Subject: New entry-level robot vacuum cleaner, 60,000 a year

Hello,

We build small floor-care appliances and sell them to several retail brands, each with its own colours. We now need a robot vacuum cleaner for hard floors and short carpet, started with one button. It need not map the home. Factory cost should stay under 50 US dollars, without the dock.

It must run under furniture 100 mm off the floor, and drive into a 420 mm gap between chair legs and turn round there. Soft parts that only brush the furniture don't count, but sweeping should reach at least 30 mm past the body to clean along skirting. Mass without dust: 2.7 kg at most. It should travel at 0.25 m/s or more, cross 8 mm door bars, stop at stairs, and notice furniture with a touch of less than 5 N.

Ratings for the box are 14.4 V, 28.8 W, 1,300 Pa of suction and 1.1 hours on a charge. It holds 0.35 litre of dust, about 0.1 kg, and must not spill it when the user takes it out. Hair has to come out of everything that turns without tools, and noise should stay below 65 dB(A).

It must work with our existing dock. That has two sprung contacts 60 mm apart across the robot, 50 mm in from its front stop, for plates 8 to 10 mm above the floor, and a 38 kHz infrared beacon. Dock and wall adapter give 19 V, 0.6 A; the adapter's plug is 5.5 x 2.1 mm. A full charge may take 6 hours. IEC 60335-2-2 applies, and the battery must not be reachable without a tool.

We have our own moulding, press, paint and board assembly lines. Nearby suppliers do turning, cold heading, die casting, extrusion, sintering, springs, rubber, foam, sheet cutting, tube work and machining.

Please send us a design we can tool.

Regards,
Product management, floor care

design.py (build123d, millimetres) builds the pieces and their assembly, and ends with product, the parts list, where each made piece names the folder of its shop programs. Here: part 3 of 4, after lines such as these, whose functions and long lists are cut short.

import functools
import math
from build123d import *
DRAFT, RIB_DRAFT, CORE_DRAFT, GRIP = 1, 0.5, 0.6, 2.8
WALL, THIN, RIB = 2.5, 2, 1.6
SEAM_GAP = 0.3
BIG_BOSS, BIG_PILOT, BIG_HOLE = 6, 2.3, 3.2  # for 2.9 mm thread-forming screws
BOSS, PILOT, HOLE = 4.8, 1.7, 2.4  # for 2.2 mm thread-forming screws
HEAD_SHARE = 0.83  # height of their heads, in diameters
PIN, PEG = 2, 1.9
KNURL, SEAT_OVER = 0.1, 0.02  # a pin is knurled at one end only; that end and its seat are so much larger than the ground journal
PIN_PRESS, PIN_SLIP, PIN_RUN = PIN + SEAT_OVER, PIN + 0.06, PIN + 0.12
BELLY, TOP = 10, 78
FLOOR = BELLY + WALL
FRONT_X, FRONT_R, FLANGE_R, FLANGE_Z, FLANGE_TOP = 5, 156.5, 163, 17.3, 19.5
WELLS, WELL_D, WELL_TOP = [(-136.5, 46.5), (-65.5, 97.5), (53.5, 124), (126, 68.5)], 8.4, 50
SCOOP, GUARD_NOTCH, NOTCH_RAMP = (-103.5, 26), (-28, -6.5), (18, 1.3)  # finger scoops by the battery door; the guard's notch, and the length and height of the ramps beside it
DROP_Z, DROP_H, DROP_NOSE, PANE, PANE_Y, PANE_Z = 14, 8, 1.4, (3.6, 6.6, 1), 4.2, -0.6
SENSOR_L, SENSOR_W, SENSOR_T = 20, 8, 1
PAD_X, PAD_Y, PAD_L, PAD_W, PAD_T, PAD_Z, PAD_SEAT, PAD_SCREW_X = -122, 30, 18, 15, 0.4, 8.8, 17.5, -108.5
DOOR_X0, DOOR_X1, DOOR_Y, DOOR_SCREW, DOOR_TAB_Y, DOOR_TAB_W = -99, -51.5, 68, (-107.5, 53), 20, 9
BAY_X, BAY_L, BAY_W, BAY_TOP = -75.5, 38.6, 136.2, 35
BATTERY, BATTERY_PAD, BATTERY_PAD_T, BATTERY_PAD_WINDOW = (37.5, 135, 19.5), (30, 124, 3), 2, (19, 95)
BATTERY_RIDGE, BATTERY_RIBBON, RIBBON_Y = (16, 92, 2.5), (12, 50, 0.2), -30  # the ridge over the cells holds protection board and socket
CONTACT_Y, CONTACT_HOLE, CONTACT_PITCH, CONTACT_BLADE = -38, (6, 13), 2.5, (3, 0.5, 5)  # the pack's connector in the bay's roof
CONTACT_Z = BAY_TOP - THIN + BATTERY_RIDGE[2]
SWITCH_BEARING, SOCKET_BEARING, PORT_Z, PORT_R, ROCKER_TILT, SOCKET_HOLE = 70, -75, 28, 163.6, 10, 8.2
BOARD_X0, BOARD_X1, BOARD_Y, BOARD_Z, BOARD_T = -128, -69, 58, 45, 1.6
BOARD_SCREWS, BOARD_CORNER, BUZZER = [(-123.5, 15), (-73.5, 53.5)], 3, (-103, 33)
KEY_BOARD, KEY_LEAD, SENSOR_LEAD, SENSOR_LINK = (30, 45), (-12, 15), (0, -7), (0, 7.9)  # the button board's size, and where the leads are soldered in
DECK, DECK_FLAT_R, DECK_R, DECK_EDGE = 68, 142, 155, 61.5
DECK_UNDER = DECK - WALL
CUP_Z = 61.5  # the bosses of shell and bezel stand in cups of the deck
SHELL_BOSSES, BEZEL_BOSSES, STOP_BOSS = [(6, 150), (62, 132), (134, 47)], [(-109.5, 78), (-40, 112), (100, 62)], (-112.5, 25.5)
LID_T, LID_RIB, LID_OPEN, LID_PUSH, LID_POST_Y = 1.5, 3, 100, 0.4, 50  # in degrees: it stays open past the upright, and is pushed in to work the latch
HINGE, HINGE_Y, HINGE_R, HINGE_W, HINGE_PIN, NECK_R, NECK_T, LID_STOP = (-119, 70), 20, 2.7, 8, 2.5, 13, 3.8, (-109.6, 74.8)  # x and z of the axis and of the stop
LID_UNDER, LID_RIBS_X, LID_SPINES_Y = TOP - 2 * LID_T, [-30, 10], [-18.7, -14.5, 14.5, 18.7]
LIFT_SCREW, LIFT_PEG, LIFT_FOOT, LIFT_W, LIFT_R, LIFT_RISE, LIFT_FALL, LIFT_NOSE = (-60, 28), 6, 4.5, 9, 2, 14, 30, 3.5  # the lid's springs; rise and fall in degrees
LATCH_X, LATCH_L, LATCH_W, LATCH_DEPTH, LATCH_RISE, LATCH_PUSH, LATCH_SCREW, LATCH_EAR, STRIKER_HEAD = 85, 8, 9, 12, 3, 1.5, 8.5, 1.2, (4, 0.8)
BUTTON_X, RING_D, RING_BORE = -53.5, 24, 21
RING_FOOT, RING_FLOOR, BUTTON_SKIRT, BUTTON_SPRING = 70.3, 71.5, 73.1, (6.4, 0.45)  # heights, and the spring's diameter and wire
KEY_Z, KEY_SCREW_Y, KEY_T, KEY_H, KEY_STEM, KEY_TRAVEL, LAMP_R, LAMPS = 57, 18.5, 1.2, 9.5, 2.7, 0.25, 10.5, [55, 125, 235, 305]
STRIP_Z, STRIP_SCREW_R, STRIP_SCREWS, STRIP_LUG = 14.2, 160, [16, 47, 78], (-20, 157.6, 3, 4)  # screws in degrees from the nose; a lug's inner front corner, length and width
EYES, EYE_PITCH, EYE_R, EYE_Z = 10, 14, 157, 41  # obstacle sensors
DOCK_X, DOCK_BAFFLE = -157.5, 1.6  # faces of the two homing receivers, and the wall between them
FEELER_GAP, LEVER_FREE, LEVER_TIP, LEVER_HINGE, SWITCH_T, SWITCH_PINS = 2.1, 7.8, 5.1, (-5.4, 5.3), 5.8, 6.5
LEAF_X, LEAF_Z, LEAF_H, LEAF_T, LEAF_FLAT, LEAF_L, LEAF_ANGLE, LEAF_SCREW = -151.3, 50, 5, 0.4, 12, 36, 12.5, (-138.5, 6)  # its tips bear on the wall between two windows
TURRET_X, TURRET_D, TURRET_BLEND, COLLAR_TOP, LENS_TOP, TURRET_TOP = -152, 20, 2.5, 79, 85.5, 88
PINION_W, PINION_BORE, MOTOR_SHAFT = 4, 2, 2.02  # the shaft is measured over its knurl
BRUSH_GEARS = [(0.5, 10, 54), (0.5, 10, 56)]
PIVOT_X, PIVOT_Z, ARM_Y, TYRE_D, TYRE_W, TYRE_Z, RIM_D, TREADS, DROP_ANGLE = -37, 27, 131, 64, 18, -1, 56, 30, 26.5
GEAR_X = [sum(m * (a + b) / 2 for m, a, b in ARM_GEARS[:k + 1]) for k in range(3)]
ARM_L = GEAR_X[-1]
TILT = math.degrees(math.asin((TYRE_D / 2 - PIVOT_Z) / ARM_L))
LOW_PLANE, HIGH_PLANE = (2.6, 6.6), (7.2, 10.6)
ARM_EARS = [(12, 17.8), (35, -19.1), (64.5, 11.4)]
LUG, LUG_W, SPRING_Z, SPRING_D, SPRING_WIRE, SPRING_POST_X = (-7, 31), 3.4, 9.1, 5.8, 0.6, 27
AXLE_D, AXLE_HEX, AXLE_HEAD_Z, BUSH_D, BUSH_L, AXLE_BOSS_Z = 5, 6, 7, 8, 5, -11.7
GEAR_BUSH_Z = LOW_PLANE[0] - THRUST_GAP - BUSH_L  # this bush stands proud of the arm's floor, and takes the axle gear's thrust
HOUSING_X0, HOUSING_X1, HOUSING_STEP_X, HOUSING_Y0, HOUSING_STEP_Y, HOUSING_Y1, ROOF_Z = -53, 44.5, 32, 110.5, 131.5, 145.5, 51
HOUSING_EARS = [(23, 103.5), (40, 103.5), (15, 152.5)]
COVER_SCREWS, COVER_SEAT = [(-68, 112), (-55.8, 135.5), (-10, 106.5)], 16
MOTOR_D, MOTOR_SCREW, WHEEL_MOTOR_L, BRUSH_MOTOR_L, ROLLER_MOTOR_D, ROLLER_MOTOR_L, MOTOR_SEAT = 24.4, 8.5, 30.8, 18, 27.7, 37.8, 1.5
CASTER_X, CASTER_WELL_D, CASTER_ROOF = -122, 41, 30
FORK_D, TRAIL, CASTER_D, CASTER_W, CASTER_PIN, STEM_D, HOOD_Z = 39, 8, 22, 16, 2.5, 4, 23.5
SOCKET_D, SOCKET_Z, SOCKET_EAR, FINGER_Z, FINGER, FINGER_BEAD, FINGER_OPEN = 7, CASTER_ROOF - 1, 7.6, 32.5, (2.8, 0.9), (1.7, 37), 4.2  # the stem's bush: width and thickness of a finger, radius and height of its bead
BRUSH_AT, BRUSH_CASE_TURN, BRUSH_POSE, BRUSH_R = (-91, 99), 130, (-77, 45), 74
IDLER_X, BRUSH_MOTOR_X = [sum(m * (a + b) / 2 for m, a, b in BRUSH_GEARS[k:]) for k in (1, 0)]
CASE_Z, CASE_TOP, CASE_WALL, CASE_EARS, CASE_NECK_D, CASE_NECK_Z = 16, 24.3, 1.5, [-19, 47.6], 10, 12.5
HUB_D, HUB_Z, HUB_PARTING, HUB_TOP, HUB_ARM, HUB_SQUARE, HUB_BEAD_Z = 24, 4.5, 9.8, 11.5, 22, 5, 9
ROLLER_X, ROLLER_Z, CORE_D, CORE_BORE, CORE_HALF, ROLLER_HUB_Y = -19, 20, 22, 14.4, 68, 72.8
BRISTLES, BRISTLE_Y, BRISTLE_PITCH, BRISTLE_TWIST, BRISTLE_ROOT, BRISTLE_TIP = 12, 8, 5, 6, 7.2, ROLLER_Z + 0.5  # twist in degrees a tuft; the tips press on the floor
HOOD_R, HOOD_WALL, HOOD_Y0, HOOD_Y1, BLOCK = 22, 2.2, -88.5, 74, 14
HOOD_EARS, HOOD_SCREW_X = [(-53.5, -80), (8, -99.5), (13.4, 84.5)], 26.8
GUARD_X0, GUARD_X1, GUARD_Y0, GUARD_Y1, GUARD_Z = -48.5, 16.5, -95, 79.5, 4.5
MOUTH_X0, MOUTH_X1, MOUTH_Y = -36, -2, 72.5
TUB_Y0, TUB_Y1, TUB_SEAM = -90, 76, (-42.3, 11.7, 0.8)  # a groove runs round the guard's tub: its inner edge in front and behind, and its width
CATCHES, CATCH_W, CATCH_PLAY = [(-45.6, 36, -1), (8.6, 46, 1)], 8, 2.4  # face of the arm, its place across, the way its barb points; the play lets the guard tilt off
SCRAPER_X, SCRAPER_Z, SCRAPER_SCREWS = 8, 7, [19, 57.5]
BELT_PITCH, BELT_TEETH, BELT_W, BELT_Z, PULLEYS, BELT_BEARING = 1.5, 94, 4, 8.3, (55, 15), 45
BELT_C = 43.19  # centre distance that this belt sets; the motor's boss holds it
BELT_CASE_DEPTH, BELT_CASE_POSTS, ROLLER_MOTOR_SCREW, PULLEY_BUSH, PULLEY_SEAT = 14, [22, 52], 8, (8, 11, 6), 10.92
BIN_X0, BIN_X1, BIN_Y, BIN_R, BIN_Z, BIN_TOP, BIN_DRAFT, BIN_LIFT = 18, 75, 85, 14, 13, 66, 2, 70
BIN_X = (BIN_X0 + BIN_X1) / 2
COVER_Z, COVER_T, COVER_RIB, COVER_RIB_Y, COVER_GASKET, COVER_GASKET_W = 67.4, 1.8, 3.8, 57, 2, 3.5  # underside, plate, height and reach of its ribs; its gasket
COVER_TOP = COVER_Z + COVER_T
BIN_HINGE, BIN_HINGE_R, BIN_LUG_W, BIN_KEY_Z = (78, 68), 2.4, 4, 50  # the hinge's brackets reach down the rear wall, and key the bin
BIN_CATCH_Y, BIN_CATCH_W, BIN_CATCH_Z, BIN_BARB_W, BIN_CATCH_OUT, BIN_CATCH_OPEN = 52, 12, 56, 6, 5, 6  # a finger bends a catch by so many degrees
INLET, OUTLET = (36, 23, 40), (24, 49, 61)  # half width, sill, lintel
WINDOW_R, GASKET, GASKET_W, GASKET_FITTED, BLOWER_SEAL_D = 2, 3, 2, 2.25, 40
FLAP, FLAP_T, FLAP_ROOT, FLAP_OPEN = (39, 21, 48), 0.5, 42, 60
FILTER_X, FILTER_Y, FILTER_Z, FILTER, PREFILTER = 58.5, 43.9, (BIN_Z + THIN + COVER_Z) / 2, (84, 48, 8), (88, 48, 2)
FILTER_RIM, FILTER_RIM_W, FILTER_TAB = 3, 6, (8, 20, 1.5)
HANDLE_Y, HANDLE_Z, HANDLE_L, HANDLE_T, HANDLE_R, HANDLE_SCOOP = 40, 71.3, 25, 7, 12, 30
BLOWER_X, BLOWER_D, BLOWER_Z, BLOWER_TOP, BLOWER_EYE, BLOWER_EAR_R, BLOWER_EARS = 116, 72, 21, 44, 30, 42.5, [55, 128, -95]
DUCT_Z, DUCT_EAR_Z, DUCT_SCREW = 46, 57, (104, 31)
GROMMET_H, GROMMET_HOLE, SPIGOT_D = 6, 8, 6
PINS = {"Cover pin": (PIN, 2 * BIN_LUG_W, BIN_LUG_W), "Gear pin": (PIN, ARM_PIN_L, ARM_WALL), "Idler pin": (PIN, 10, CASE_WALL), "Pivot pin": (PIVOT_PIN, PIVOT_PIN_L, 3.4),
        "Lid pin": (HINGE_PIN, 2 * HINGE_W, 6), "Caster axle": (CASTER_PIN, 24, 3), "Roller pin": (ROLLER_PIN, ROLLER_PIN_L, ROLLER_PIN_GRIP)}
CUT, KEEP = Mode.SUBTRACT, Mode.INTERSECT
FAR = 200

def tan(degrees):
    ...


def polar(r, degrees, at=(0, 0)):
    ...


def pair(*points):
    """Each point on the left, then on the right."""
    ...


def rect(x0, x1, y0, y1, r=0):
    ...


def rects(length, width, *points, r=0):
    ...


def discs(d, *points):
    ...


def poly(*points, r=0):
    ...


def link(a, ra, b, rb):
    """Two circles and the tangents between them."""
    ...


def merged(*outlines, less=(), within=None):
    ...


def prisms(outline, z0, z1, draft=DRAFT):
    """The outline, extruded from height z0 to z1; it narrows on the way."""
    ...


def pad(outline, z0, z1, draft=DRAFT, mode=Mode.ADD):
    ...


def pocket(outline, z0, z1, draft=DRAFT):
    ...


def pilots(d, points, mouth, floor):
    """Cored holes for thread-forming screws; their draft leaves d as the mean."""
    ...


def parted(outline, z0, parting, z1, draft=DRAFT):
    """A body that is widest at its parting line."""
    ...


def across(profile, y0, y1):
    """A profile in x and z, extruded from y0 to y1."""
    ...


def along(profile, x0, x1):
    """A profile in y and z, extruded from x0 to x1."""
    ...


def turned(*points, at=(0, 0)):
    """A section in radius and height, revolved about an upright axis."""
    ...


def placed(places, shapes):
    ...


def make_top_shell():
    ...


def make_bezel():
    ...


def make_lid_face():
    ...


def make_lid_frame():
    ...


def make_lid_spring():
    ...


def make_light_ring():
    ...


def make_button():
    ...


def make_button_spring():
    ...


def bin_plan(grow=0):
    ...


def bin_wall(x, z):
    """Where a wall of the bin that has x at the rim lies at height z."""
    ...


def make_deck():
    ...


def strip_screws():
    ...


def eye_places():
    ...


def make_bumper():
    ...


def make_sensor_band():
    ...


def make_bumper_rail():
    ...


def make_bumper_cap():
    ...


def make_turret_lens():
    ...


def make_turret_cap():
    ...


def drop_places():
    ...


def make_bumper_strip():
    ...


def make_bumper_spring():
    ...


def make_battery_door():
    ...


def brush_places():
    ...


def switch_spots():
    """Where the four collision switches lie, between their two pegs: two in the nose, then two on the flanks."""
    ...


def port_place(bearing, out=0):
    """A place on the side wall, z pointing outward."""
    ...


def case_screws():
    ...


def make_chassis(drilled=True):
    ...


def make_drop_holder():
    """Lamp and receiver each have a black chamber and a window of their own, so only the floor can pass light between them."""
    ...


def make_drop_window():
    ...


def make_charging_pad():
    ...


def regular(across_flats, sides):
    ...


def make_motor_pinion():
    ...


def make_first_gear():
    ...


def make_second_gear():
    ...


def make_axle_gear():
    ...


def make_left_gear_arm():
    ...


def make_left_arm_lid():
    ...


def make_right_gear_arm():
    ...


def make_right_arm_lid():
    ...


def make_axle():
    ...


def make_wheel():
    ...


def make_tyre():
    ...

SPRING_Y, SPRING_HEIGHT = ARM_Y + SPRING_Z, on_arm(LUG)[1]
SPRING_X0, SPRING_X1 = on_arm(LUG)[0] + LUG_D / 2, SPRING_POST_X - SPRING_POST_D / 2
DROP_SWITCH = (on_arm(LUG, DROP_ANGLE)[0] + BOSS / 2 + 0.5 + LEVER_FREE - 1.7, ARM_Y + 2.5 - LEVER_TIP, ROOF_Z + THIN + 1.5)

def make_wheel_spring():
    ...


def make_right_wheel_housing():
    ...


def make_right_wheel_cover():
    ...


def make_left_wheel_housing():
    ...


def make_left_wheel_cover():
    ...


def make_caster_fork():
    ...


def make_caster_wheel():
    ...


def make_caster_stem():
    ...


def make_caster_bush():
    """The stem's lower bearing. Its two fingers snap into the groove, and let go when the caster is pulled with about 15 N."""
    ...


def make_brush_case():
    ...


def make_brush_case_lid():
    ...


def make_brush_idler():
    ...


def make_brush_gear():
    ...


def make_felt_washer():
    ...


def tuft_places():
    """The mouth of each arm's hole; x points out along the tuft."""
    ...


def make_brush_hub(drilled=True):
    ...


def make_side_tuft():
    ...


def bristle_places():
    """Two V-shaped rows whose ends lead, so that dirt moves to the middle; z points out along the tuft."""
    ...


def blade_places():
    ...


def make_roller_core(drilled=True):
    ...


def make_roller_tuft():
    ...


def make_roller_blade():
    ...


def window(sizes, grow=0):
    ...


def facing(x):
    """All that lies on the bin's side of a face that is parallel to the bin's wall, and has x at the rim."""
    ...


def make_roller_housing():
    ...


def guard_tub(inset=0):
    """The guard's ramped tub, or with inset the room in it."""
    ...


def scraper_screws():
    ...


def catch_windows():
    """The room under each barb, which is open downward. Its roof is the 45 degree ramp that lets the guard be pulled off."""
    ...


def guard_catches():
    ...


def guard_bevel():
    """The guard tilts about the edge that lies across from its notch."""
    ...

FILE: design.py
def make_roller_guard():
    top, (x0, x1, groove) = BELLY + THIN, TUB_SEAM
    with BuildPart() as guard:
        pad(rect(GUARD_X0 + SEAM_GAP, GUARD_X1 - SEAM_GAP, GUARD_Y0 + SEAM_GAP, GUARD_Y1 - SEAM_GAP, 1.2), BELLY, top, 0)
        add(guard_bevel(), mode=CUT)
        add(guard_tub())
        pad(poly((MOUTH_X0 - 2, 0), (MOUTH_X0 + 2, -2.5), (MOUTH_X0 + 5.5, -2.5), (MOUTH_X0 + 5.5, 2.5), (MOUTH_X0 + 2, 2.5)), BELLY, GUARD_Z + 1.5)  # the centre bar's prow
        pocket(merged(rect(x0 - groove, x1 + groove, TUB_Y0 - 0.1 - groove, TUB_Y1 + 0.1 + groove), less=[rect(x0, x1, TUB_Y0 - 0.1, TUB_Y1 + 0.1)]), GUARD_Z, BELLY + 0.4, 0)
        pocket(rects(3.4, CATCH_W - 0.5, *pair((x0 - 0.2, CATCHES[0][1]))), GUARD_Z, BELLY + 0.7, 0)
        pad(rect(0, 11.5, -MOUTH_Y, MOUTH_Y), BELLY, SCRAPER_Z, 0)
        add(guard_tub(THIN), mode=CUT)
        pocket(rect(MOUTH_X1 - 1, 12, -MOUTH_Y, MOUTH_Y), 0, SCRAPER_Z, 0)  # seat of the scraper
        pocket([rect(MOUTH_X0, MOUTH_X1, side * 2.5, side * MOUTH_Y) for side in (-1, 1)], 0, top, 0)  # the mouth and its centre bar
        add([room for side in (-1, 1) for room in across(discs(2 * BRISTLE_TIP + 1, (ROLLER_X, ROLLER_Z)), side * 2.5, side * MOUTH_Y)], mode=CUT)  # room for the bristles
        pocket(rect(*GUARD_NOTCH, GUARD_Y0 - 1, -91.5), 0, top, 0)  # finger notch
        pad(rect(ROLLER_X + HOOD_R + 0.1, ROLLER_X + HOOD_R + 1.7, HOOD_Y0 - 1, HOOD_Y1 + 1.5), SCRAPER_Z + THIN, top, 0)  # shuts the air's way under the housing's rear wall
        pad(discs(BOSS, *scraper_screws()), SCRAPER_Z + 1, 14.2)
        add(pilots(PILOT, scraper_screws(), SCRAPER_Z, 13.2), mode=CUT)
        pad(rects(10, 2.2, (ROLLER_X, -ROLLER_HUB_Y - 8)), GUARD_Z + 1, ROLLER_Z - BLOCK / 2)  # under and behind the bearing block
        pad(rects(10, 2.2, (ROLLER_X, -ROLLER_HUB_Y - 11.2)), GUARD_Z + 1, ROLLER_Z - 3, RIB_DRAFT)
        add(guard_catches())
        add(catch_windows(), mode=CUT)
    return guard.part


def make_scraper():
    x0, z = MOUTH_X1 - 0.8, SCRAPER_Z - 1.5
    with BuildPart() as scraper:
        add(across(poly((x0 + 0.5, SCRAPER_Z), (x0 - 1.6, 1), (x0 - 0.6, 1), (x0 + 1.8, z), (11.5, z), (11.5, SCRAPER_Z)), -MOUTH_Y + 0.2, MOUTH_Y - 0.2))
        pocket(discs(HOLE, *scraper_screws()), z, SCRAPER_Z, 0)
    return scraper.part


# The belt drive has its origin on the roller's axis, x forward, y up and z outward
BELT_MOTOR = polar(BELT_C, BELT_BEARING)
BELT_RADII = [teeth * BELT_PITCH / (2 * math.pi) for teeth in PULLEYS]
BELT_SLANT = math.asin((BELT_RADII[0] - BELT_RADII[1]) / BELT_C)
BELT_RUN = BELT_C * math.cos(BELT_SLANT)
BELT_LAND, BELT_TOOTH, BELT_BACK = 0.2, 0.5, 0.35


def belt_case_plan(grow=0):
    return merged(link((0, 0), 16.2 + grow, BELT_MOTOR, 12.8 + grow), within=rect(-FAR, FAR, FLOOR - ROLLER_Z + 0.2, FAR))


def belt_posts():
    return [polar(r, BELT_BEARING) for r in BELT_CASE_POSTS]


def roller_motor_screws():
    return [polar(side * ROLLER_MOTOR_SCREW, BELT_BEARING + 90, BELT_MOTOR) for side in (-1, 1)]


def make_belt_case(reamed=True):
    ears = [(side * HOOD_SCREW_X, 0) for side in (-1, 1)]
    plate = merged(belt_case_plan(), discs(2 * (HOOD_R + HOOD_WALL)), link(ears[0], 2.5, ears[1], 2.5), within=rect(-FAR, FAR, FLOOR - ROLLER_Z + 0.2, FAR))
    with BuildPart() as case:
        pad(plate, 0, THIN, 0)
        pad(belt_case_plan(), THIN, BELT_CASE_DEPTH)
        pocket(link((0, 0), 16.2 - 1.8, BELT_MOTOR, 12.8 - 1.8), BELT_CASE_DEPTH, THIN)
        pad(discs(15), THIN, PULLEY_BUSH[2])
        pad(discs(BOSS, *belt_posts()), THIN, BELT_CASE_DEPTH)
        pocket([discs(10.05, BELT_MOTOR), discs(2.7, *roller_motor_screws()), discs(HOLE, *ears)], 0, THIN, 0)
        pocket(discs(5.3, *roller_motor_screws()), THIN, MOTOR_SEAT, 0)
        add(pilots(PILOT, belt_posts(), BELT_CASE_DEPTH, THIN + 2), mode=CUT)
        pocket(discs(PULLEY_SEAT - 0.5), 0, PULLEY_BUSH[2])
        if reamed:
            pocket(discs(PULLEY_SEAT), 0, PULLEY_BUSH[2], 0)
    return case.part


def make_belt_cover():
    with BuildPart() as cover:
        pad(belt_case_plan(1.1), BELT_CASE_DEPTH, BELT_CASE_DEPTH + 1.8, 0)
        pad(merged(belt_case_plan(1.1), less=[belt_case_plan(-0.15)]), BELT_CASE_DEPTH, BELT_CASE_DEPTH - 1.2, 0)  # this lap lines its bearing up with the bush
        pocket([discs(6.15), discs(HOLE, *belt_posts())], BELT_CASE_DEPTH, BELT_CASE_DEPTH + 1.8, 0)
    return cover.part


def grooved(teeth):
    """A pulley for the 1.5 mm round-tooth belt, with a groove on its x axis."""
    r = teeth * BELT_PITCH / (2 * math.pi) - BELT_LAND
    groove = poly((r + 0.3, -0.62), (r + 0.3, 0.62), (r - BELT_TOOTH - 0.05, 0.22), (r - BELT_TOOTH - 0.05, -0.22))
    return merged(discs(2 * r), less=[Rot(0, 0, 360 * k / teeth) * groove for k in range(teeth)])


def make_roller_pulley():
    z0, z1, peg = BELT_Z - 0.2, BELT_Z + BELT_W + 0.3, ROLLER_HUB_Y + 0.15 - HOOD_Y1
    with BuildPart() as pulley:
        pad(grooved(PULLEYS[0]), z0, z1, 0)
        pad(discs(2 * BELT_RADII[0] + 1), z1, z1 + 0.9, 0)  # this flange and the motor pulley's keep the belt between them
        pocket(merged(discs(21), less=[discs(8)]), z1 + 0.9, z1 - 2.5, 0)
        pad(discs(10), z0, 6.15, 0)
        pad(discs(PULLEY_BUSH[0] - 0.2), 6.15, peg, RIB_DRAFT)
        pad(Rot(0, 0, BELT_BEARING) * regular(4.75, 4), peg, peg - 4.3, RIB_DRAFT)
        pad(discs(8), z1, BELT_CASE_DEPTH - 0.15, 0)
        pad(discs(5.9), BELT_CASE_DEPTH - 0.15, BELT_CASE_DEPTH + 1.8, 0)
        pocket(discs(3.4), BELT_CASE_DEPTH + 2, peg + 1.5)
    return pulley.part


def make_motor_pulley():
    z0 = BELT_Z - 0.2
    with BuildPart() as pulley:
        pad(grooved(PULLEYS[1]), z0, BELT_Z + BELT_W + 0.7, 0)
        pad(discs(9), z0, z0 - 2.5, 0)
        pocket(discs(2.28), 0, BELT_CASE_DEPTH, 0)
    return pulley.part

def belt_point(s, h):
    """The point that lies s along the belt from the top of the large pulley, and h outside the pitch line."""
    (r1, r2), a = BELT_RADII, BELT_SLANT
    if s < BELT_RUN:
        return (r1 + h) * math.sin(a) + s * math.cos(a), (r1 + h) * math.cos(a) - s * math.sin(a)
    s -= BELT_RUN
    if s < r2 * (math.pi - 2 * a):
        return polar(r2 + h, math.degrees(math.pi / 2 - a - s / r2), (BELT_C, 0))
    s -= r2 * (math.pi - 2 * a)
    if s < BELT_RUN:
        return BELT_C + (r2 + h) * math.sin(a) - s * math.cos(a), -(r2 + h) * math.cos(a) - s * math.sin(a)
    return polar(r1 + h, math.degrees(a - math.pi / 2 - (s - BELT_RUN) / r1))


BELT_FIRST = (BELT_RUN + BELT_RADII[1] * (math.pi / 2 - BELT_SLANT)) % BELT_PITCH  # one tooth lies at each end of the line of centres


def make_belt():
    tooth = [(-0.42, 0), (-0.17, BELT_TOOTH), (0.17, BELT_TOOTH), (0.42, 0)]
    inside = [belt_point((BELT_FIRST + k * BELT_PITCH + u) % (BELT_TEETH * BELT_PITCH), -BELT_LAND - depth) for k in range(BELT_TEETH) for u, depth in tooth]
    with BuildPart() as belt:
        pad(merged(link((0, 0), BELT_RADII[0] + BELT_BACK, (BELT_C, 0), BELT_RADII[1] + BELT_BACK), less=[poly(*inside)]), BELT_Z, BELT_Z + BELT_W, 0)
    return belt.part


# ---------------------------------------------------------------- bin and air path

def knuckle_bores(d):
    return [bore for side in (-1, 1) for bore in across(discs(d, BIN_HINGE), side * (HANDLE_Y - BIN_LUG_W - 0.1), side * FAR)]


def bin_knuckles():
    """The bin's half of the hinge. Folded right back, the cover rests on the brackets."""
    (x, z), r, reach = BIN_HINGE, BIN_HINGE_R, 2 * BIN_HINGE[0] - BIN_X1
    bracket = poly((BIN_X1 - 1, BIN_TOP), (reach, BIN_TOP), (reach - 0.1, BIN_TOP - 4), (BIN_X1 + 2, BIN_KEY_Z), (BIN_X1 - 1, BIN_KEY_Z))
    with BuildPart() as knuckles:
        add(across(merged(discs(2 * r, BIN_HINGE), poly((x - r, z), (x - r - 0.05, BIN_TOP), (x + r + 0.05, BIN_TOP), (x + r, z)), bracket), -FAR, FAR))
        add(parted(rects(FAR, BIN_LUG_W, *pair((x, HANDLE_Y - BIN_LUG_W / 2))), BIN_KEY_Z - 1, BIN_TOP, TOP, CORE_DRAFT), mode=KEEP)
        add(knuckle_bores(PIN_RUN), mode=CUT)
    return knuckles.solids()


def make_bin():
    floor, front = BIN_Z + THIN, FILTER_X - PREFILTER[2]
    with BuildPart() as guides:  # they hold prefilter and filter, and wall the clean side off
        pad([rect(front - WALL, BIN_X1, side * FILTER_Y, side * (FILTER_Y + WALL)) for side in (-1, 1)], floor - 1, BIN_TOP, RIB_DRAFT)
        pad([rect(x, x + WALL, side * (FILTER_Y - 5), side * (FILTER_Y + 1.5)) for side in (-1, 1) for x in (front - WALL, FILTER_X + FILTER[2])], floor - 1, BIN_TOP, RIB_DRAFT)
        pad(bin_plan(-1), BIN_TOP, BIN_Z, BIN_DRAFT, KEEP)
    with BuildPart() as dust_bin:
        pad(bin_plan(), BIN_TOP, BIN_Z, BIN_DRAFT)
        pad(rects(2.4, BIN_BARB_W + 2, *pair((BIN_X0 + 0.2, BIN_CATCH_Y))), BIN_TOP, BIN_CATCH_Z, CORE_DRAFT)  # the cover's catches hook under these
        add(bin_knuckles())
        pad(discs(6, *pair((BIN_X0 + 12, BIN_Y - 16), (BIN_X1 - 12, BIN_Y - 16))), BIN_Z, FLOOR, 0)  # feet
        pocket(bin_plan(-THIN), BIN_TOP, floor, BIN_DRAFT)
        add(guides.part)
        add([*along(window(INLET), BIN_X0 - 1, BIN_X0 + 4), *along(window(OUTLET), BIN_X1 - 3, BIN_X1 + 1)], mode=CUT)
    return dust_bin.part


def gasket_place(x, way):
    """A place in a face that is parallel to the bin's wall and has x at the rim; y runs up it from the floor."""
    return Location(Plane((bin_wall(x, 0), 0, 0), (0, way, 0), (way, 0, tan(BIN_DRAFT))))


def make_inlet_flap():
    with BuildPart() as flap:  # the air lifts it; at rest it keeps the dust in
        add(placed([gasket_place(BIN_X0 + THIN, 1)], prisms(window(FLAP), 0, FLAP_T, 0)))
    return flap.part


def handle_bore(d, x=BIN_X, z=HANDLE_Z):
    return [bore for side in (-1, 1) for bore in across(discs(d, (x, z)), side * (HANDLE_Y - HANDLE_T - 0.6), side * FAR)]


def cover_windows():
    """The room over each barb, which is open upward."""
    return prisms(rects(1.5, BIN_BARB_W + 0.4, *pair((BIN_X0 - 0.75, BIN_CATCH_Y))), COVER_TOP, BIN_CATCH_Z - 0.05, CORE_DRAFT)


def cover_catches():
    """Two arms in front, each with a square barb and a tab for a finger."""
    z, out = BIN_CATCH_Z - 0.05, BIN_CATCH_OUT
    arm = [(1.2, COVER_TOP), (1.4, z - 2.4), (out - 0.9, z - 5.1), (out, z - 4.2), (2.75, z - 1.9), (2.6, COVER_TOP)]
    barb = [(0.15, z), (1.6, z), (1.6, z - 2.4), (0.15, z - 0.5)]
    sections = [(poly(*[(BIN_X0 - ahead, height) for ahead, height in points]), width / 2) for points, width in ((arm, BIN_CATCH_W), (barb, BIN_BARB_W))]
    with BuildPart() as catches:
        add([solid for section, half in sections for y in (-BIN_CATCH_Y, BIN_CATCH_Y) for solid in across(section, y - half, y + half)])
        pad(rects(3, BIN_CATCH_W, *pair((BIN_X0 - 0.5, BIN_CATCH_Y))), COVER_Z, COVER_TOP, 0)
        add(parted(rects(20, BIN_CATCH_W, *pair((BIN_X0, BIN_CATCH_Y))), BIN_KEY_Z, BIN_HINGE[1], TOP, CORE_DRAFT), mode=KEEP)
    return catches.solids()


def make_bin_cover():
    crest, inner, clear, (x, z) = COVER_TOP + COVER_RIB, HANDLE_Y + 0.2, COVER_GASKET_W + 0.2, BIN_HINGE
    lug = merged(discs(4.6, (BIN_X, HANDLE_Z)), poly((BIN_X - 2.3, HANDLE_Z), (BIN_X - 2.4, COVER_TOP), (BIN_X + 2.4, COVER_TOP), (BIN_X + 2.3, HANDLE_Z)))
    ear = merged(discs(2 * BIN_HINGE_R, BIN_HINGE), poly((BIN_X1 - 1, COVER_Z), (x, COVER_Z), polar(BIN_HINGE_R, 50, BIN_HINGE), (BIN_X1, crest), (BIN_X1 - 1, crest)))
    with BuildPart() as cover:
        pad(bin_plan(-clear), COVER_Z, COVER_Z - COVER_RIB)  # rib inside the gasket
        pocket([bin_plan(-clear - 1.3), rect(FILTER_X - 6.5, BIN_X1, -FILTER_Y - 5, FILTER_Y + 5)], COVER_Z - COVER_RIB, COVER_Z)
        pad(bin_plan(), COVER_Z, COVER_TOP, 0)
        pad(rects(RIB, 2 * COVER_RIB_Y, (BIN_X0 + RIB / 2, 0), (BIN_X1 - RIB / 2, 0)), COVER_TOP, crest, RIB_DRAFT)  # ribs keep it flat against gasket and filter
        pad(rects(BIN_X1 - BIN_X0 - RIB, RIB, *pair((BIN_X, inner + 1))), COVER_TOP, crest, RIB_DRAFT)
        add([solid for side in (-1, 1) for profile in (lug, ear) for solid in across(profile, side * inner, side * (inner + BIN_LUG_W))])
        add(cover_catches())
        add([*cover_windows(), *handle_bore(PIN_PRESS), *knuckle_bores(PIN_PRESS)], mode=CUT)
    return cover.part


COVER_GASKET_ARMS = (FILTER_X, FILTER_Y + 0.4)  # two arms of the gasket lie on the filter's guides and meet its rim


def make_cover_gasket():
    x, y = COVER_GASKET_ARMS
    arms = [rect(x, BIN_X1 - 1, side * y, side * (y + COVER_GASKET_W)) for side in (-1, 1)]
    return gasket(bin_plan(), merged(bin_plan(-COVER_GASKET_W), less=arms), COVER_GASKET)


def make_bin_handle():
    half = HANDLE_Z - COVER_TOP - 0.05
    plan = merged(rect(-HANDLE_L, 20, -HANDLE_Y, HANDLE_Y, HANDLE_R), less=[rect(HANDLE_T - HANDLE_L, 30, HANDLE_T - HANDLE_Y, HANDLE_Y - HANDLE_T, HANDLE_R - HANDLE_T)])
    with BuildPart() as handle:
        add(parted(plan, -half, 0, half))
        add(across(merged(discs(2 * half), rect(-FAR, 0, -half, half)), -FAR, FAR), mode=KEEP)
        add(handle_bore(PIN_RUN, 0, 0), mode=CUT)
        pocket(rect(WALL - HANDLE_L, -HANDLE_T, -HANDLE_SCOOP / 2, HANDLE_SCOOP / 2, 2), -half, -0.2)  # a fingertip gets under it here
    return handle.part


def gasket(outer, inner, thickness=GASKET):
    with BuildPart() as seal:
        pad(merged(outer, less=[inner]), 0, thickness, 0)
    return seal.part


def make_inlet_gasket():
    return gasket(window(INLET, GASKET_W), window(INLET))


def make_outlet_gasket():
    return gasket(window(OUTLET, GASKET_W), window(OUTLET))


def make_blower_gasket():
    return gasket(discs(BLOWER_SEAL_D), discs(BLOWER_EYE + 1))


def make_battery_pad():
    with BuildPart() as cushion:
        pad(rects(*BATTERY_PAD[:2], (0, 0), r=BATTERY_PAD[2]), 0, BATTERY_PAD_T, 0)
        pocket(rects(*BATTERY_PAD_WINDOW, (0, 0), r=1), 0, BATTERY_PAD_T, 0)
    return cushion.part


def make_fan_duct():
    plan = lambda inset: merged(link((BIN_X1 - 8, 0), OUTLET[0] + 6 - inset, (BLOWER_X, 0), BLOWER_EYE / 2 + 6.5 - inset))
    face = BIN_X1 + GASKET_FITTED
    with BuildPart() as duct:
        add(parted(plan(0), DUCT_Z, DUCT_EAR_Z, DECK_UNDER))
        pad([link((DUCT_SCREW[0], side * 20), 3.5, (DUCT_SCREW[0], side * DUCT_SCREW[1]), 3) for side in (-1, 1)], DUCT_EAR_Z, DUCT_EAR_Z + THIN, 0)
        add([*facing(face), *across(rect(0, BIN_X, 0, TOP), -FAR, FAR)], mode=CUT)
        pocket(merged(plan(THIN), within=rect(face + 1.7, FAR, -FAR, FAR)), DECK_UNDER, DUCT_Z + THIN)
        add(along(window(OUTLET), BIN_X1, face + 2.5), mode=CUT)
        pocket([discs(BLOWER_EYE + 1, (BLOWER_X, 0)), discs(HOLE, *pair(DUCT_SCREW))], DUCT_Z, DUCT_EAR_Z + THIN, 0)
    return duct.part


# ---------------------------------------------------------------- circuit boards

def bare_board(outline, thickness, holes=None):
    with BuildPart() as board:
        pad(outline, 0, thickness, 0)
        if holes:
            pocket(holes, 0, thickness, 0)
    return board.part


def make_main_board():
    return bare_board(rect(BOARD_X0, BOARD_X1, -BOARD_Y, BOARD_Y, BOARD_CORNER), BOARD_T, discs(BIG_HOLE, *pair(*BOARD_SCREWS)))


def make_button_board():
    return bare_board(rects(*KEY_BOARD, (0, 0), r=BOARD_CORNER), KEY_T, discs(HOLE, *pair((0, KEY_SCREW_Y))))


def make_sensor_board():
    return bare_board(rects(SENSOR_W, SENSOR_L, (0, 0)), SENSOR_T)


# ---------------------------------------------------------------- bought parts

def screw(d, length, head_d, head_h, point, flange=0):
    """A pan head with a cross recess, standing on z = 0."""
    rim = [(flange / 2, 0), (flange / 2, 0.5), (head_d / 2, 0.5)] if flange else [(head_d / 2, 0)]
    with BuildPart() as part:
        add(turned((0, -length), (d / 2 - min(point, 0.4 * d), -length), (d / 2, point - length), (d / 2, 0), *rim, (head_d / 2, 0.58 * head_h), (head_d / 3, head_h), (0, head_h)))
        pocket(merged(rects(0.55 * head_d, 0.14 * head_d, (0, 0)), rects(0.14 * head_d, 0.55 * head_d, (0, 0))), head_h, 0.4 * head_h, 0)
    return part.part


def tapping_screw(d, length, flange=0):
    return screw(d, length, 1.9 * d, HEAD_SHARE * d, 0.8 * d, flange)


def machine_screw(d, length):
    return screw(d, length, 2 * d, 0.82 * d, 0.12 * d)


def dowel(d, length, knurl, head=None):
    """A ground pin on z = 0, knurled at that end for so long; its head, if it has one, lies at the other."""
    r, crest = d / 2, (d + KNURL) / 2
    end = [(r, length), (head[0] / 2, length), (head[0] / 2, length + head[1]), (0, length + head[1])] if head else [(r, length - 0.2), (r - 0.2, length), (0, length)]
    with BuildPart() as pin:
        add(turned((0, 0), (r - 0.2, 0), (crest, 0.2), (crest, knurl - 0.1), (r, knurl), *end))
    return pin.part


def bush(bore, outside, length):
    with BuildPart() as ring:
        pad(merged(discs(outside), less=[discs(bore)]), 0, length, 0)
        chamfer(ring.edges().filter_by(GeomType.CIRCLE), 0.25)
    return ring.part


def motor_can(d, length, boss, shaft, thread, screws, encoder=False):
    """A brushed motor: its face lies on z = 0, its screws along y, and two tags stand behind it."""
    with BuildPart() as can:
        pad(discs(d), 0, -length, 0)
        fillet(can.edges().filter_by(GeomType.CIRCLE), 0.8)
        pad(discs(boss), 0, 1.5, 0)
        pad(rects(0.5, 2, (-d / 3, 0), (d / 3, 0)), -length, -length - (1.5 if encoder else 3), 0)
        if encoder:  # a board with a Hall sensor and a six-way socket
            pad(discs(d - 1), -length - 1.5, -length - 2.5, 0)
            pad(rect(-11, -7.5, -4, 4), -length - 2.5, -length - 5.5, 0)
        pocket(discs(shaft + 0.04), 2, -length - 3 if encoder else -8, 0)
        pocket(discs(thread, *pair((0, screws))), 0, -3, 0)
    return can.part


def motor_shaft(d, length, tail=7.9, magnet=False):
    with BuildPart() as shaft:
        pad(discs(d), -tail, length, 0)
        if magnet:
            pad(discs(12), -tail, 2.5 - tail, 0)
    return shaft.part


def make_blower_housing():
    r, mouth = BLOWER_D / 2, (-BLOWER_D / 2, -10)
    plan = lambda inset: merged(discs(2 * (r - inset)), rect(0, r + inset, mouth[0] + inset, mouth[1] - inset))
    with BuildPart() as housing:
        pad(plan(0), BLOWER_Z, BLOWER_TOP, 0)
        pad([Rot(0, 0, bearing) * link((r - 4, 0), 5.5, (BLOWER_EAR_R, 0), 5.5) for bearing in BLOWER_EARS], BLOWER_TOP - THIN, BLOWER_TOP, 0)
        pocket(plan(1.5), BLOWER_Z + 1.5, BLOWER_TOP - 1.5, 0)
        pad(discs(26), BLOWER_Z, BLOWER_Z + 8, 0)  # its motor
        pocket([discs(BLOWER_EYE), discs(GROMMET_HOLE, *[polar(BLOWER_EAR_R, bearing) for bearing in BLOWER_EARS])], BLOWER_TOP - THIN, BLOWER_TOP, 0)
        pocket(discs(3.04), BLOWER_Z + 1, BLOWER_Z + 8, 0)
    return housing.part


def make_impeller():
    back, shroud = BLOWER_Z + 8.5, BLOWER_TOP - 3.2
    with BuildPart() as impeller:
        pad(discs(3), BLOWER_Z + 1.1, back, 0)
        pad(discs(58), back, back + 1.2, 0)
        pad([Rot(0, 0, 40 * k) * link((16, 0), 0.6, polar(28, 35), 0.6) for k in range(9)], back + 1.2, shroud, 0)
        pad(merged(discs(58), less=[discs(BLOWER_EYE)]), shroud, shroud + 1.2, 0)
    return impeller.part


def make_grommet():
    flange, groove, rim = (GROMMET_H - THIN) / 2, GROMMET_HOLE / 2, GROMMET_HOLE / 2 + 1.2
    with BuildPart() as grommet:
        add(turned((SPIGOT_D / 2, 0), (rim, 0), (rim, flange), (groove, flange), (groove, flange + THIN), (rim, flange + THIN), (rim, GROMMET_H), (SPIGOT_D / 2, GROMMET_H)))
    return grommet.part


def contact_row(y=0):
    return [(0, y + k * CONTACT_PITCH) for k in range(-2, 3)]


def make_battery():
    (width, length, height), (ridge_w, ridge_l, ridge_h) = BATTERY, BATTERY_RIDGE
    top = height + ridge_h
    with BuildPart() as pack:  # four 18650 cells with their tabs and insulators, in a sleeve; protection board and five-way socket lie over the valley between them
        add(across(merged(discs(height, ((height - width) / 2, height / 2), ((width - height) / 2, height / 2)), rect((height - width) / 2, (width - height) / 2, 0, height)), -length / 2, length / 2))
        pad(rects(ridge_w, ridge_l, (0, 0), r=1), height, top, 0)
        pocket(rects(CONTACT_BLADE[0] + 1.2, CONTACT_BLADE[1], *contact_row(CONTACT_Y)), top, top - CONTACT_BLADE[2] + 1, 0)
    return pack.part


def make_battery_ribbon():
    with BuildPart() as ribbon:  # fast to the sleeve at one end; the pack is pulled off its blades by the other
        pad(rects(*BATTERY_RIBBON[:2], (0, RIBBON_Y)), 0, -BATTERY_RIBBON[2], 0)
    return ribbon.part


def make_battery_connector():
    width, length = CONTACT_HOLE
    barbs = [(length / 2 - 0.3, THIN + 0.1), (length / 2 + 0.5, THIN + 0.1), (length / 2 - 0.3, 4.2)]
    with BuildPart() as connector:
        pad(rects(width + 2, length + 2, (0, 0)), 0, -1.2, 0)
        pad(rects(width - 0.2, length - 0.2, (0, 0)), 0, 4.4, 0)
        add(along(poly(*barbs, *[(-y, z) for y, z in barbs[::-1]]), -1.5, 1.5))
        pad(rects(*CONTACT_BLADE[:2], *contact_row()), -CONTACT_BLADE[2], 6.4, 0)
    return connector.part


def filter_outline(grow=0):
    return rects(FILTER[0] + 2 * grow, FILTER[1] + 2 * grow, (0, FILTER_Z))


def make_filter():
    (width, height, depth), pleats = FILTER, 20
    fold = [(1 + (k % 2) * (depth - 2.5), (k / pleats - 1) * (width / 2 - 1)) for k in range(2 * pleats + 1)]
    with BuildPart() as cartridge:
        add(along(merged(filter_outline(), less=[filter_outline(-3)]), 0, depth))
        pad(poly(*fold, *[(x + 0.8, y) for x, y in fold[::-1]]), FILTER_Z - height / 2 + 1, FILTER_Z + height / 2 - 1, 0)
        pad(rect(-FILTER_TAB[0], 1, -FILTER_TAB[1] / 2, FILTER_TAB[1] / 2, 1), FILTER_Z + height / 2, FILTER_Z + height / 2 - FILTER_TAB[2], 0)  # it is pulled out by this tab
    return cartridge.part


def make_filter_rim():
    with BuildPart() as rim:
        add(along(merged(filter_outline(FILTER_RIM), less=[filter_outline()]), (FILTER[2] - FILTER_RIM_W) / 2, (FILTER[2] + FILTER_RIM_W) / 2))
    return rim.part


def make_prefilter():
    with BuildPart() as sheet:
        add(along(rects(*PREFILTER[:2], (0, BIN_Z + THIN + PREFILTER[1] / 2)), -PREFILTER[2], 0))
    return sheet.part


def make_latch_case():
    ears = pair((0, LATCH_SCREW))
    with BuildPart() as case:
        pad(rects(LATCH_L, LATCH_W, (0, 0)), DECK, DECK - LATCH_DEPTH, 0)
        pad(merged(rects(LATCH_L + 2, LATCH_W + 2, (0, 0)), link(ears[0], 2.8, ears[1], 2.8), less=[discs(HOLE, *ears)]), DECK, DECK + LATCH_EAR, 0)
        pocket(rects(5, 7, (0, 0)), DECK + LATCH_EAR, DECK - 8 - LATCH_PUSH, 0)
    return case.part


def make_latch_jaws():
    seat = DECK - 2
    jaw = [(2.5, seat), (2.5, seat + 3), (0.9, seat + 3.4), (1.6, seat + 4.6), (3.4, seat + 3.6), (3.4, DECK - 8), (2.5, DECK - 8), (2.5, seat - 0.9)]
    with BuildPart() as jaws:
        add(along(poly(*jaw, *[(-y, z) for y, z in jaw[::-1]]), -2.4, 2.4))
    return jaws.part


def make_latch_striker():
    seat, top, (head_d, head_h) = DECK - 2, LID_UNDER + LID_T, STRIKER_HEAD
    with BuildPart() as striker:
        add(turned((0, seat), (0.4, seat), (1.4, seat + 2.4), (0.8, seat + 3.2), (0.8, seat + 5.2), (1.5, seat + 5.5), (1.5, top - head_h), (head_d / 2, top - head_h), (head_d / 2, top), (0, top)))
    return striker.part


def make_receiver():
    with BuildPart() as receiver:
        pad(rect(-2.5, 1.5, -2.5, 2.5), COLLAR_TOP - 0.1, COLLAR_TOP - 3, 0)
        pad(rects(0.4, 0.4, (-0.5, -2), (-0.5, 0), (-0.5, 2)), COLLAR_TOP - 3, COLLAR_TOP - 7, 0)
    return receiver.part


def make_tact_switch():
    with BuildPart() as body:
        pad(rects(6, 6, (0, 0)), 0, 3.5, 0)
        pad(rects(9, 0.7, *pair((0, 2.25))), 0, 0.3, 0)
        pocket(discs(3.7), 3.5, KEY_STEM - KEY_TRAVEL, 0)
    return body.part


def make_tact_plunger():
    with BuildPart() as plunger:
        pad(discs(3.5), KEY_STEM, KEY_H, 0)
    return plunger.part


def make_microswitch():
    with BuildPart() as case:
        pad(rect(-6.4, 6.4, -1.5, 5), 0, SWITCH_T, 0)
        chamfer(case.edges().filter_by(Axis.Z), 0.4)
        pad(rects(0.5, 3.5, (-5.08, -3.25), (0, -3.25), (5.08, -3.25)), SWITCH_T / 2 - 0.6, SWITCH_T / 2 + 0.6, 0)
        pocket(discs(PIN, (-SWITCH_PINS / 2, 0), (SWITCH_PINS / 2, 0)), 0, SWITCH_T, 0)
        pocket([discs(1.3, LEVER_HINGE), rect(-2.75, -0.25, 2.2, 5)], SWITCH_T / 2 - 1.7, SWITCH_T / 2 + 1.7, 0)
    return case.part


def make_switch_lever():
    with BuildPart() as lever:
        pad(Location((*LEVER_HINGE, 0), (0, 0, 12.5)) * merged(discs(1.2), rect(0, 10.8, -0.15, 0.15)), SWITCH_T / 2 - 1.6, SWITCH_T / 2 + 1.6, 0)
        pad(rect(-2.3, -0.7, 4, 6.05), SWITCH_T / 2 - 0.8, SWITCH_T / 2 + 0.8, 0)
    return lever.part


def make_rocker_housing():
    with BuildPart() as housing:
        pad(rects(21, 15, (0, 0), r=1), 0, 2, 0)
        chamfer(housing.faces().sort_by(Axis.Z)[-1].edges(), 0.5)
        pad(rects(18.9, 12.7, (0, 0)), 0, -12.5, 0)
        add(across(poly((9.4, -0.8), (10.15, -2.9), (9.4, -8.1), (-9.4, -8.1), (-10.15, -2.9), (-9.4, -0.8)), -2.9, 2.9))
        pocket(rects(16.9, 11.3, (0, 0)), 2, -4.6, 0)
        add(across(discs(1.3, (0, 1)), -6.1, 6.1), mode=CUT)
        pad(rects(0.8, 4.8, (0, 0), (7, 0)), -12.5, -20, 0)
    return housing.part


def make_rocker():
    r, tip = 8.3, 1.3 + 8.3 * tan(ROCKER_TILT)
    with BuildPart() as rocker:
        add(across(Location((0, 1, 0), (0, 0, ROCKER_TILT)) * merged(discs(2 * r), within=poly((0, 1.3), (r, tip), (r, -2), (-r, -2), (-r, tip))), -5.5, 5.5))
        add(across(discs(1.2, (0, 1)), -6.05, 6.05))
    return rocker.part


def make_socket():
    with BuildPart() as socket:
        add(turned((2.85, 2), (5, 2), (5, 0), (4, 0), (4, -8), (3.25, -8), (3.25, -13), (0, -13), (0, 0.5), (1, 0.5), (1, -7), (2.85, -7)))
    return socket.part


def make_socket_nut():
    with BuildPart() as nut:
        pad(merged(regular(13, 6), less=[discs(8)]), 0, 4, 0)
    return nut.part


# ---------------------------------------------------------------- places

SIDES = (-1, 1)
UPWARD = Rot(180, 0, 0)


def at(points, z, turn=Location()):
    return [Pos(x, y, z) * turn for x, y in points]


def on_y(x, y, z, side=1):
    """A place whose z points across the robot, to that side."""
    return Location(Plane((x, y, z), (1, 0, 0), (0, side, 0)))


def sided(points):
    """All the points on the left, then all on the right."""
    return [(x, side * y) for side in SIDES for x, y in points]


def arm_places(*locals_):
    """Places on the left arm, then on the right one, which is its mirror image."""
    arms = [Location(Plane((PIVOT_X, side * ARM_Y, PIVOT_Z), (1, 0, tan(TILT)), (0, side, 0))) for side in SIDES]
    return [arm * Pos(x, -side * y, z) for side, arm in zip(SIDES, arms) for x, y, z in locals_ or [(0, 0, 0)]]


def case_places(*locals_):
    return [case * Pos(*local) for case in brush_places() for local in locals_]


def hub_places():
    """Each brush stands a whole number of teeth from its gear case."""
    step = 360 / BRUSH_GEARS[1][2]
    return [case * Rot(0, 0, step * round((pose + side * BRUSH_CASE_TURN) / step)) for side, case, pose in zip(SIDES, brush_places(), BRUSH_POSE)]


def switch_places():
    """Four collision switches and two wheel-drop switches. The levers of those on the flanks face outward, the others the nose."""
    ahead = lambda x, y, z: Location(Plane((x, y, z + SWITCH_T * (y < 0)), (0, y, 0), (0, 0, y)))
    outward = lambda x, y, z: Location(Plane((x, y, z + SWITCH_T * (y > 0)), (-1, 0, 0), (0, 0, -y)))
    return [*[facing_way(*spot, FLANGE_TOP) for facing_way, spot in zip((ahead, ahead, outward, outward), switch_spots())], *[ahead(*spot, DROP_SWITCH[2]) for spot in pair(DROP_SWITCH[:2])]]


def receiver_places():
    """The receiver in the turret, then the two that look ahead on either side of the baffle."""
    return [Pos(TURRET_X, 0), *[Location((DOCK_X, side * (DOCK_BAFFLE / 2 + 2.5), EYE_Z), (0, -90, 0)) * Pos(0, 0, -COLLAR_TOP) for side in SIDES]]


def sensor_places():
    """Ten boards upright in the bumper, looking out, and five on the drop holders, looking down."""
    return [*[place * Location((0, 0, EYE_Z), (0, 90, 0)) for place in eye_places()], *[place * Pos(0, 0, DROP_Z + DROP_H + SENSOR_T) * UPWARD for place in drop_places()]]


ROLLER = Pos(ROLLER_X, 0, ROLLER_Z)
DRIVE_END, IDLE_END = ROLLER * Rot(-90, 0, 180), ROLLER * Rot(90, 0, 0)
BELT_DRIVE = Location(Plane((ROLLER_X, HOOD_Y1, ROLLER_Z), (-1, 0, 0), (0, 1, 0)))
BELT_LINE = BELT_DRIVE * Rot(0, 0, BELT_BEARING)
ROLLER_MOTOR = BELT_LINE * Pos(BELT_C, 0)
KEY = Pos(BUTTON_X, 0, KEY_Z + KEY_T)
CONTACTS = Pos(BAY_X, CONTACT_Y, CONTACT_Z)


if __name__ == "__main__":
    big_screw, short_screw, long_screw = tapping_screw(2.9, 9.5), tapping_screw(2.2, 6.5), tapping_screw(2.2, 9.5)
    blower_screw, spring_screw, motor_screw, brush_motor_screw = tapping_screw(2.9, 9.5, 8), tapping_screw(2.2, 6.5, 6), machine_screw(2.5, 4), machine_screw(2, 4)
    cover_pin, gear_pin, idler_pin, pivot_pin, lid_pin = [dowel(*PINS[name]) for name in ("Cover pin", "Gear pin", "Idler pin", "Pivot pin", "Lid pin")]
    wheel_motor, wheel_shaft = motor_can(MOTOR_D, WHEEL_MOTOR_L, 6.4, MOTOR_SHAFT, 2.5, MOTOR_SCREW, True), motor_shaft(MOTOR_SHAFT, 7.5, WHEEL_MOTOR_L + 5.7, True)
    brush_motor, brush_shaft = motor_can(MOTOR_D, BRUSH_MOTOR_L, 6.4, MOTOR_SHAFT, 2, MOTOR_SCREW), motor_shaft(MOTOR_SHAFT, 7.5)
    pinion, first_gear, second_gear, axle_gear = make_motor_pinion(), make_first_gear(), make_second_gear(), make_axle_gear()
    axle, axle_bush, wheel, tyre, wheel_spring = make_axle(), bush(AXLE_D, BUSH_D, BUSH_L), make_wheel(), make_tyre(), make_wheel_spring()
    brush_case, brush_lid, idler, brush_gear = make_brush_case(), make_brush_case_lid(), make_brush_idler(), make_brush_gear()
    felt, hub, side_tuft, roller_tuft, blade = make_felt_washer(), make_brush_hub(), make_side_tuft(), make_roller_tuft(), make_roller_blade()
    drop_holder, drop_window, sensor_board, charging_pad, grommet = make_drop_holder(), make_drop_window(), make_sensor_board(), make_charging_pad(), make_grommet()
    microswitch, lever, receiver, lid_spring = make_microswitch(), make_switch_lever(), make_receiver(), make_lid_spring()
    left_arm, right_arm = arm_places()
    axles, brush_motors = arm_places((ARM_L, 0, 0)), [place * UPWARD for place in case_places((BRUSH_MOTOR_X, 0, CASE_TOP + THIN))]
    grommet_z, lug_face = BLOWER_TOP - (GROMMET_H + THIN) / 2, HANDLE_Y + 0.2 + BIN_LUG_W

    assembly = Compound(children=[
        Location() * make_chassis(),  # Chassis-1
        Location() * make_deck(),  # Deck-1
        Location() * make_top_shell(),  # Top shell-1
        Location() * make_bezel(),  # Bezel-1
        *[place * big_screw for place in at(pair(*WELLS), WELL_TOP - THIN, UPWARD)],  # Deck screw
        *[place * short_screw for place in at(pair(*SHELL_BOSSES, *BEZEL_BOSSES, STOP_BOSS), CUP_Z - THIN, UPWARD)],  # Shell screw
        Location() * make_lid_face(),  # Lid face-1
        Location() * make_lid_frame(),  # Lid frame-1
        *[on_y(HINGE[0], side * (HINGE_Y + HINGE_W), HINGE[1], -side) * lid_pin for side in SIDES],  # Lid pin
        *[place * lid_spring for place in at(pair(LIFT_SCREW), DECK)],  # Lid spring
        *[place * short_screw for place in at(pair(LIFT_SCREW), DECK + LEAF_T)],  # Lid spring screw
        Pos(LATCH_X, 0) * make_latch_case(),  # Latch case-1
        Pos(LATCH_X, 0) * make_latch_jaws(),  # Latch jaws-1
        Pos(LATCH_X, 0) * make_latch_striker(),  # Latch striker-1
        *[place * short_screw for place in at(pair((LATCH_X, LATCH_SCREW)), DECK + LATCH_EAR)],  # Latch screw
        Pos(BUTTON_X, 0) * make_light_ring(),  # Light ring-1
        Pos(BUTTON_X, 0) * make_button(),  # Button-1
        Pos(BUTTON_X, 0, RING_FLOOR) * make_button_spring(),  # Button spring-1
        Pos(BUTTON_X, 0, RING_FOOT) * UPWARD * tapping_screw(2.2, 4.5, 6),  # Button screw-1
        Pos(BUTTON_X, 0, KEY_Z) * make_button_board(),  # Button board-1
        KEY * make_tact_switch(),  # Tact switch-1
        KEY * make_tact_plunger(),  # Tact switch plunger-1
        *[place * short_screw for place in at(pair((BUTTON_X, KEY_SCREW_Y)), KEY_Z, UPWARD)],  # Button board screw
        Location() * make_bumper(),  # Bumper-1
        Location() * make_sensor_band(),  # Sensor band-1
        Location() * make_bumper_rail(),  # Bumper rail-1
        Location() * make_bumper_cap(),  # Bumper cap-1
        Pos(TURRET_X, 0) * make_turret_lens(),  # Turret lens-1
        Pos(TURRET_X, 0) * make_turret_cap(),  # Turret cap-1
        *[place * receiver for place in receiver_places()],  # Infrared receiver
        Location() * make_bumper_strip(),  # Bumper strip-1
        *[place * long_screw for place in at(strip_screws(), STRIP_Z + 1.2, UPWARD)],  # Strip screw
        Location() * make_bumper_spring(),  # Bumper spring-1
        *[place * short_screw for place in at(pair(LEAF_SCREW), LEAF_Z + LEAF_T)],  # Bumper spring screw
        *[place * microswitch for place in switch_places()],  # Microswitch
        *[place * lever for place in switch_places()],  # Microswitch lever
        *[place * sensor_board for place in sensor_places()],  # Sensor board
        *[place * Pos(0, 0, DROP_Z) * drop_holder for place in drop_places()],  # Drop holder
        *[place * Pos(0, side * PANE_Y, DROP_Z + PANE_Z) * drop_window for place in drop_places() for side in SIDES],  # Drop window
        Pos(0, 0, BOARD_Z) * make_main_board(),  # Main board-1
        *[place * big_screw for place in at(pair(*BOARD_SCREWS), BOARD_Z + BOARD_T)],  # Board screw
        Pos(BAY_X, 0, BELLY + THIN) * make_battery(),  # Battery-1
        Pos(BAY_X, 0, BELLY + THIN) * make_battery_ribbon(),  # Battery ribbon-1
        Pos(BAY_X, 0, BAY_TOP - THIN - BATTERY_PAD_T) * make_battery_pad(),  # Battery pad-1

        CONTACTS * make_battery_connector(),  # Battery connector-1
        Location() * make_battery_door(),  # Battery door-1
        *[place * big_screw for place in at(pair(DOOR_SCREW), BELLY + 0.8, UPWARD)],  # Door screw
        *[place * charging_pad for place in at(pair((PAD_X, PAD_Y)), PAD_Z)],  # Charging pad
        *[place * short_screw for place in at(pair((PAD_SCREW_X, PAD_Y)), PAD_SEAT + PAD_T)],  # Pad screw
        port_place(SWITCH_BEARING) * make_rocker_housing(),  # Power switch-1
        port_place(SWITCH_BEARING) * make_rocker(),  # Power switch rocker-1
        port_place(SOCKET_BEARING) * make_socket(),  # Charging socket-1
        port_place(SOCKET_BEARING, -6.2) * make_socket_nut(),  # Socket nut-1
        Location() * make_left_wheel_housing(),  # Left wheel housing-1
        Location() * make_right_wheel_housing(),  # Right wheel housing-1
        Location() * make_left_wheel_cover(),  # Left wheel cover-1
        Location() * make_right_wheel_cover(),  # Right wheel cover-1
        *[place * big_screw for place in at(sided(HOUSING_EARS), FLANGE_TOP + THIN)],  # Wheel housing screw
        *[place * long_screw for place in at(sided(COVER_SCREWS), COVER_SEAT - 3.2, UPWARD)],  # Wheel cover screw
        *[on_y(PIVOT_X, side * (HOUSING_Y1 + 3.4), PIVOT_Z, -side) * pivot_pin for side in SIDES],  # Pivot pin
        left_arm * make_left_gear_arm(),  # Left gear arm-1
        right_arm * make_right_gear_arm(),  # Right gear arm-1
        left_arm * make_left_arm_lid(),  # Left arm lid-1
        right_arm * make_right_arm_lid(),  # Right arm lid-1
        *[place * UPWARD * long_screw for place in arm_places(*[(x, y, 0) for x, y in ARM_EARS])],  # Arm screw
        *[place * wheel_motor for place in arm_places()],  # Wheel motor
        *[place * wheel_shaft for place in arm_places()],  # Wheel motor shaft
        *[place * motor_screw for place in arm_places((0, -MOTOR_SCREW, MOTOR_SEAT), (0, MOTOR_SCREW, MOTOR_SEAT))],  # Wheel motor screw
        *[place * pinion for place in [*arm_places((0, 0, LOW_PLANE[0])), *case_places((BRUSH_MOTOR_X, 0, CASE_TOP - 4.3))]],  # Motor pinion
        *[place * gear_pin for place in arm_places(*[(x, 0, 0) for x in GEAR_X[:2]])],  # Gear pin
        *[place * first_gear for place in arm_places((GEAR_X[0], 0, 0))],  # First gear
        *[place * second_gear for place in arm_places((GEAR_X[1], 0, 0))],  # Second gear
        *[place * axle_gear for place in axles],  # Axle gear
        *[place * axle for place in axles],  # Axle
        *[place * axle_bush for place in arm_places((ARM_L, 0, AXLE_BOSS_Z), (ARM_L, 0, GEAR_BUSH_Z))],  # Axle bush
        *[place * wheel for place in axles],  # Wheel
        *[place * tyre for place in axles],  # Tyre
        *[Location((SPRING_X0, side * SPRING_Y, SPRING_HEIGHT), (0, 90, 0)) * wheel_spring for side in SIDES],  # Wheel spring
        *[place * spring_screw for place in [*arm_places((*LUG, SPRING_Z + SPRING_D / 2 + 0.15)), *at(pair((SPRING_POST_X, SPRING_Y)), SPRING_HEIGHT + SPRING_D / 2 + 0.2)]],  # Spring screw
        Pos(CASTER_X, 0) * make_caster_fork(),  # Caster fork-1
        Pos(CASTER_X, 0) * make_caster_stem(),  # Caster stem-1
        Pos(CASTER_X, 0) * make_caster_bush(),  # Caster bush-1
        Pos(CASTER_X + SOCKET_EAR, 0, SOCKET_Z) * UPWARD * short_screw,  # Caster screw-1
        on_y(CASTER_X + TRAIL, 0, CASTER_D / 2) * make_caster_wheel(),  # Caster wheel-1
        on_y(CASTER_X + TRAIL, PINS["Caster axle"][1] / 2, CASTER_D / 2, -1) * dowel(*PINS["Caster axle"]),  # Caster axle-1
        *[place * brush_case for place in brush_places()],  # Brush case
        *[place * brush_lid for place in brush_places()],  # Brush case lid
        *[place * long_screw for place in at(case_screws(), CASE_TOP + THIN)],  # Brush case screw
        *[place * brush_motor for place in brush_motors],  # Brush motor
        *[place * brush_shaft for place in brush_motors],  # Brush motor shaft
        *[place * Pos(0, side * MOTOR_SCREW, THIN) * brush_motor_screw for place in brush_motors for side in SIDES],  # Brush motor screw
        *[place * idler_pin for place in case_places((IDLER_X, 0, CASE_Z))],  # Idler pin
        *[place * idler for place in case_places((IDLER_X, 0, 0))],  # Brush idler
        *[place * brush_gear for place in hub_places()],  # Brush gear
        *[place * felt for place in case_places((0, 0, HUB_TOP))],  # Felt washer
        *[place * hub for place in hub_places()],  # Brush hub
        *[place * tuft * side_tuft for place in hub_places() for tuft in tuft_places()],  # Side tuft
        Location() * make_roller_housing(),  # Roller housing-1
        *[place * big_screw for place in at(HOOD_EARS, ROLLER_Z + HOOD_WALL)],  # Roller housing screw
        ROLLER * make_roller_core(),  # Roller core-1
        *[ROLLER * place * roller_tuft for place in bristle_places()],  # Roller tuft
        *[ROLLER * place * blade for place in blade_places()],  # Roller blade
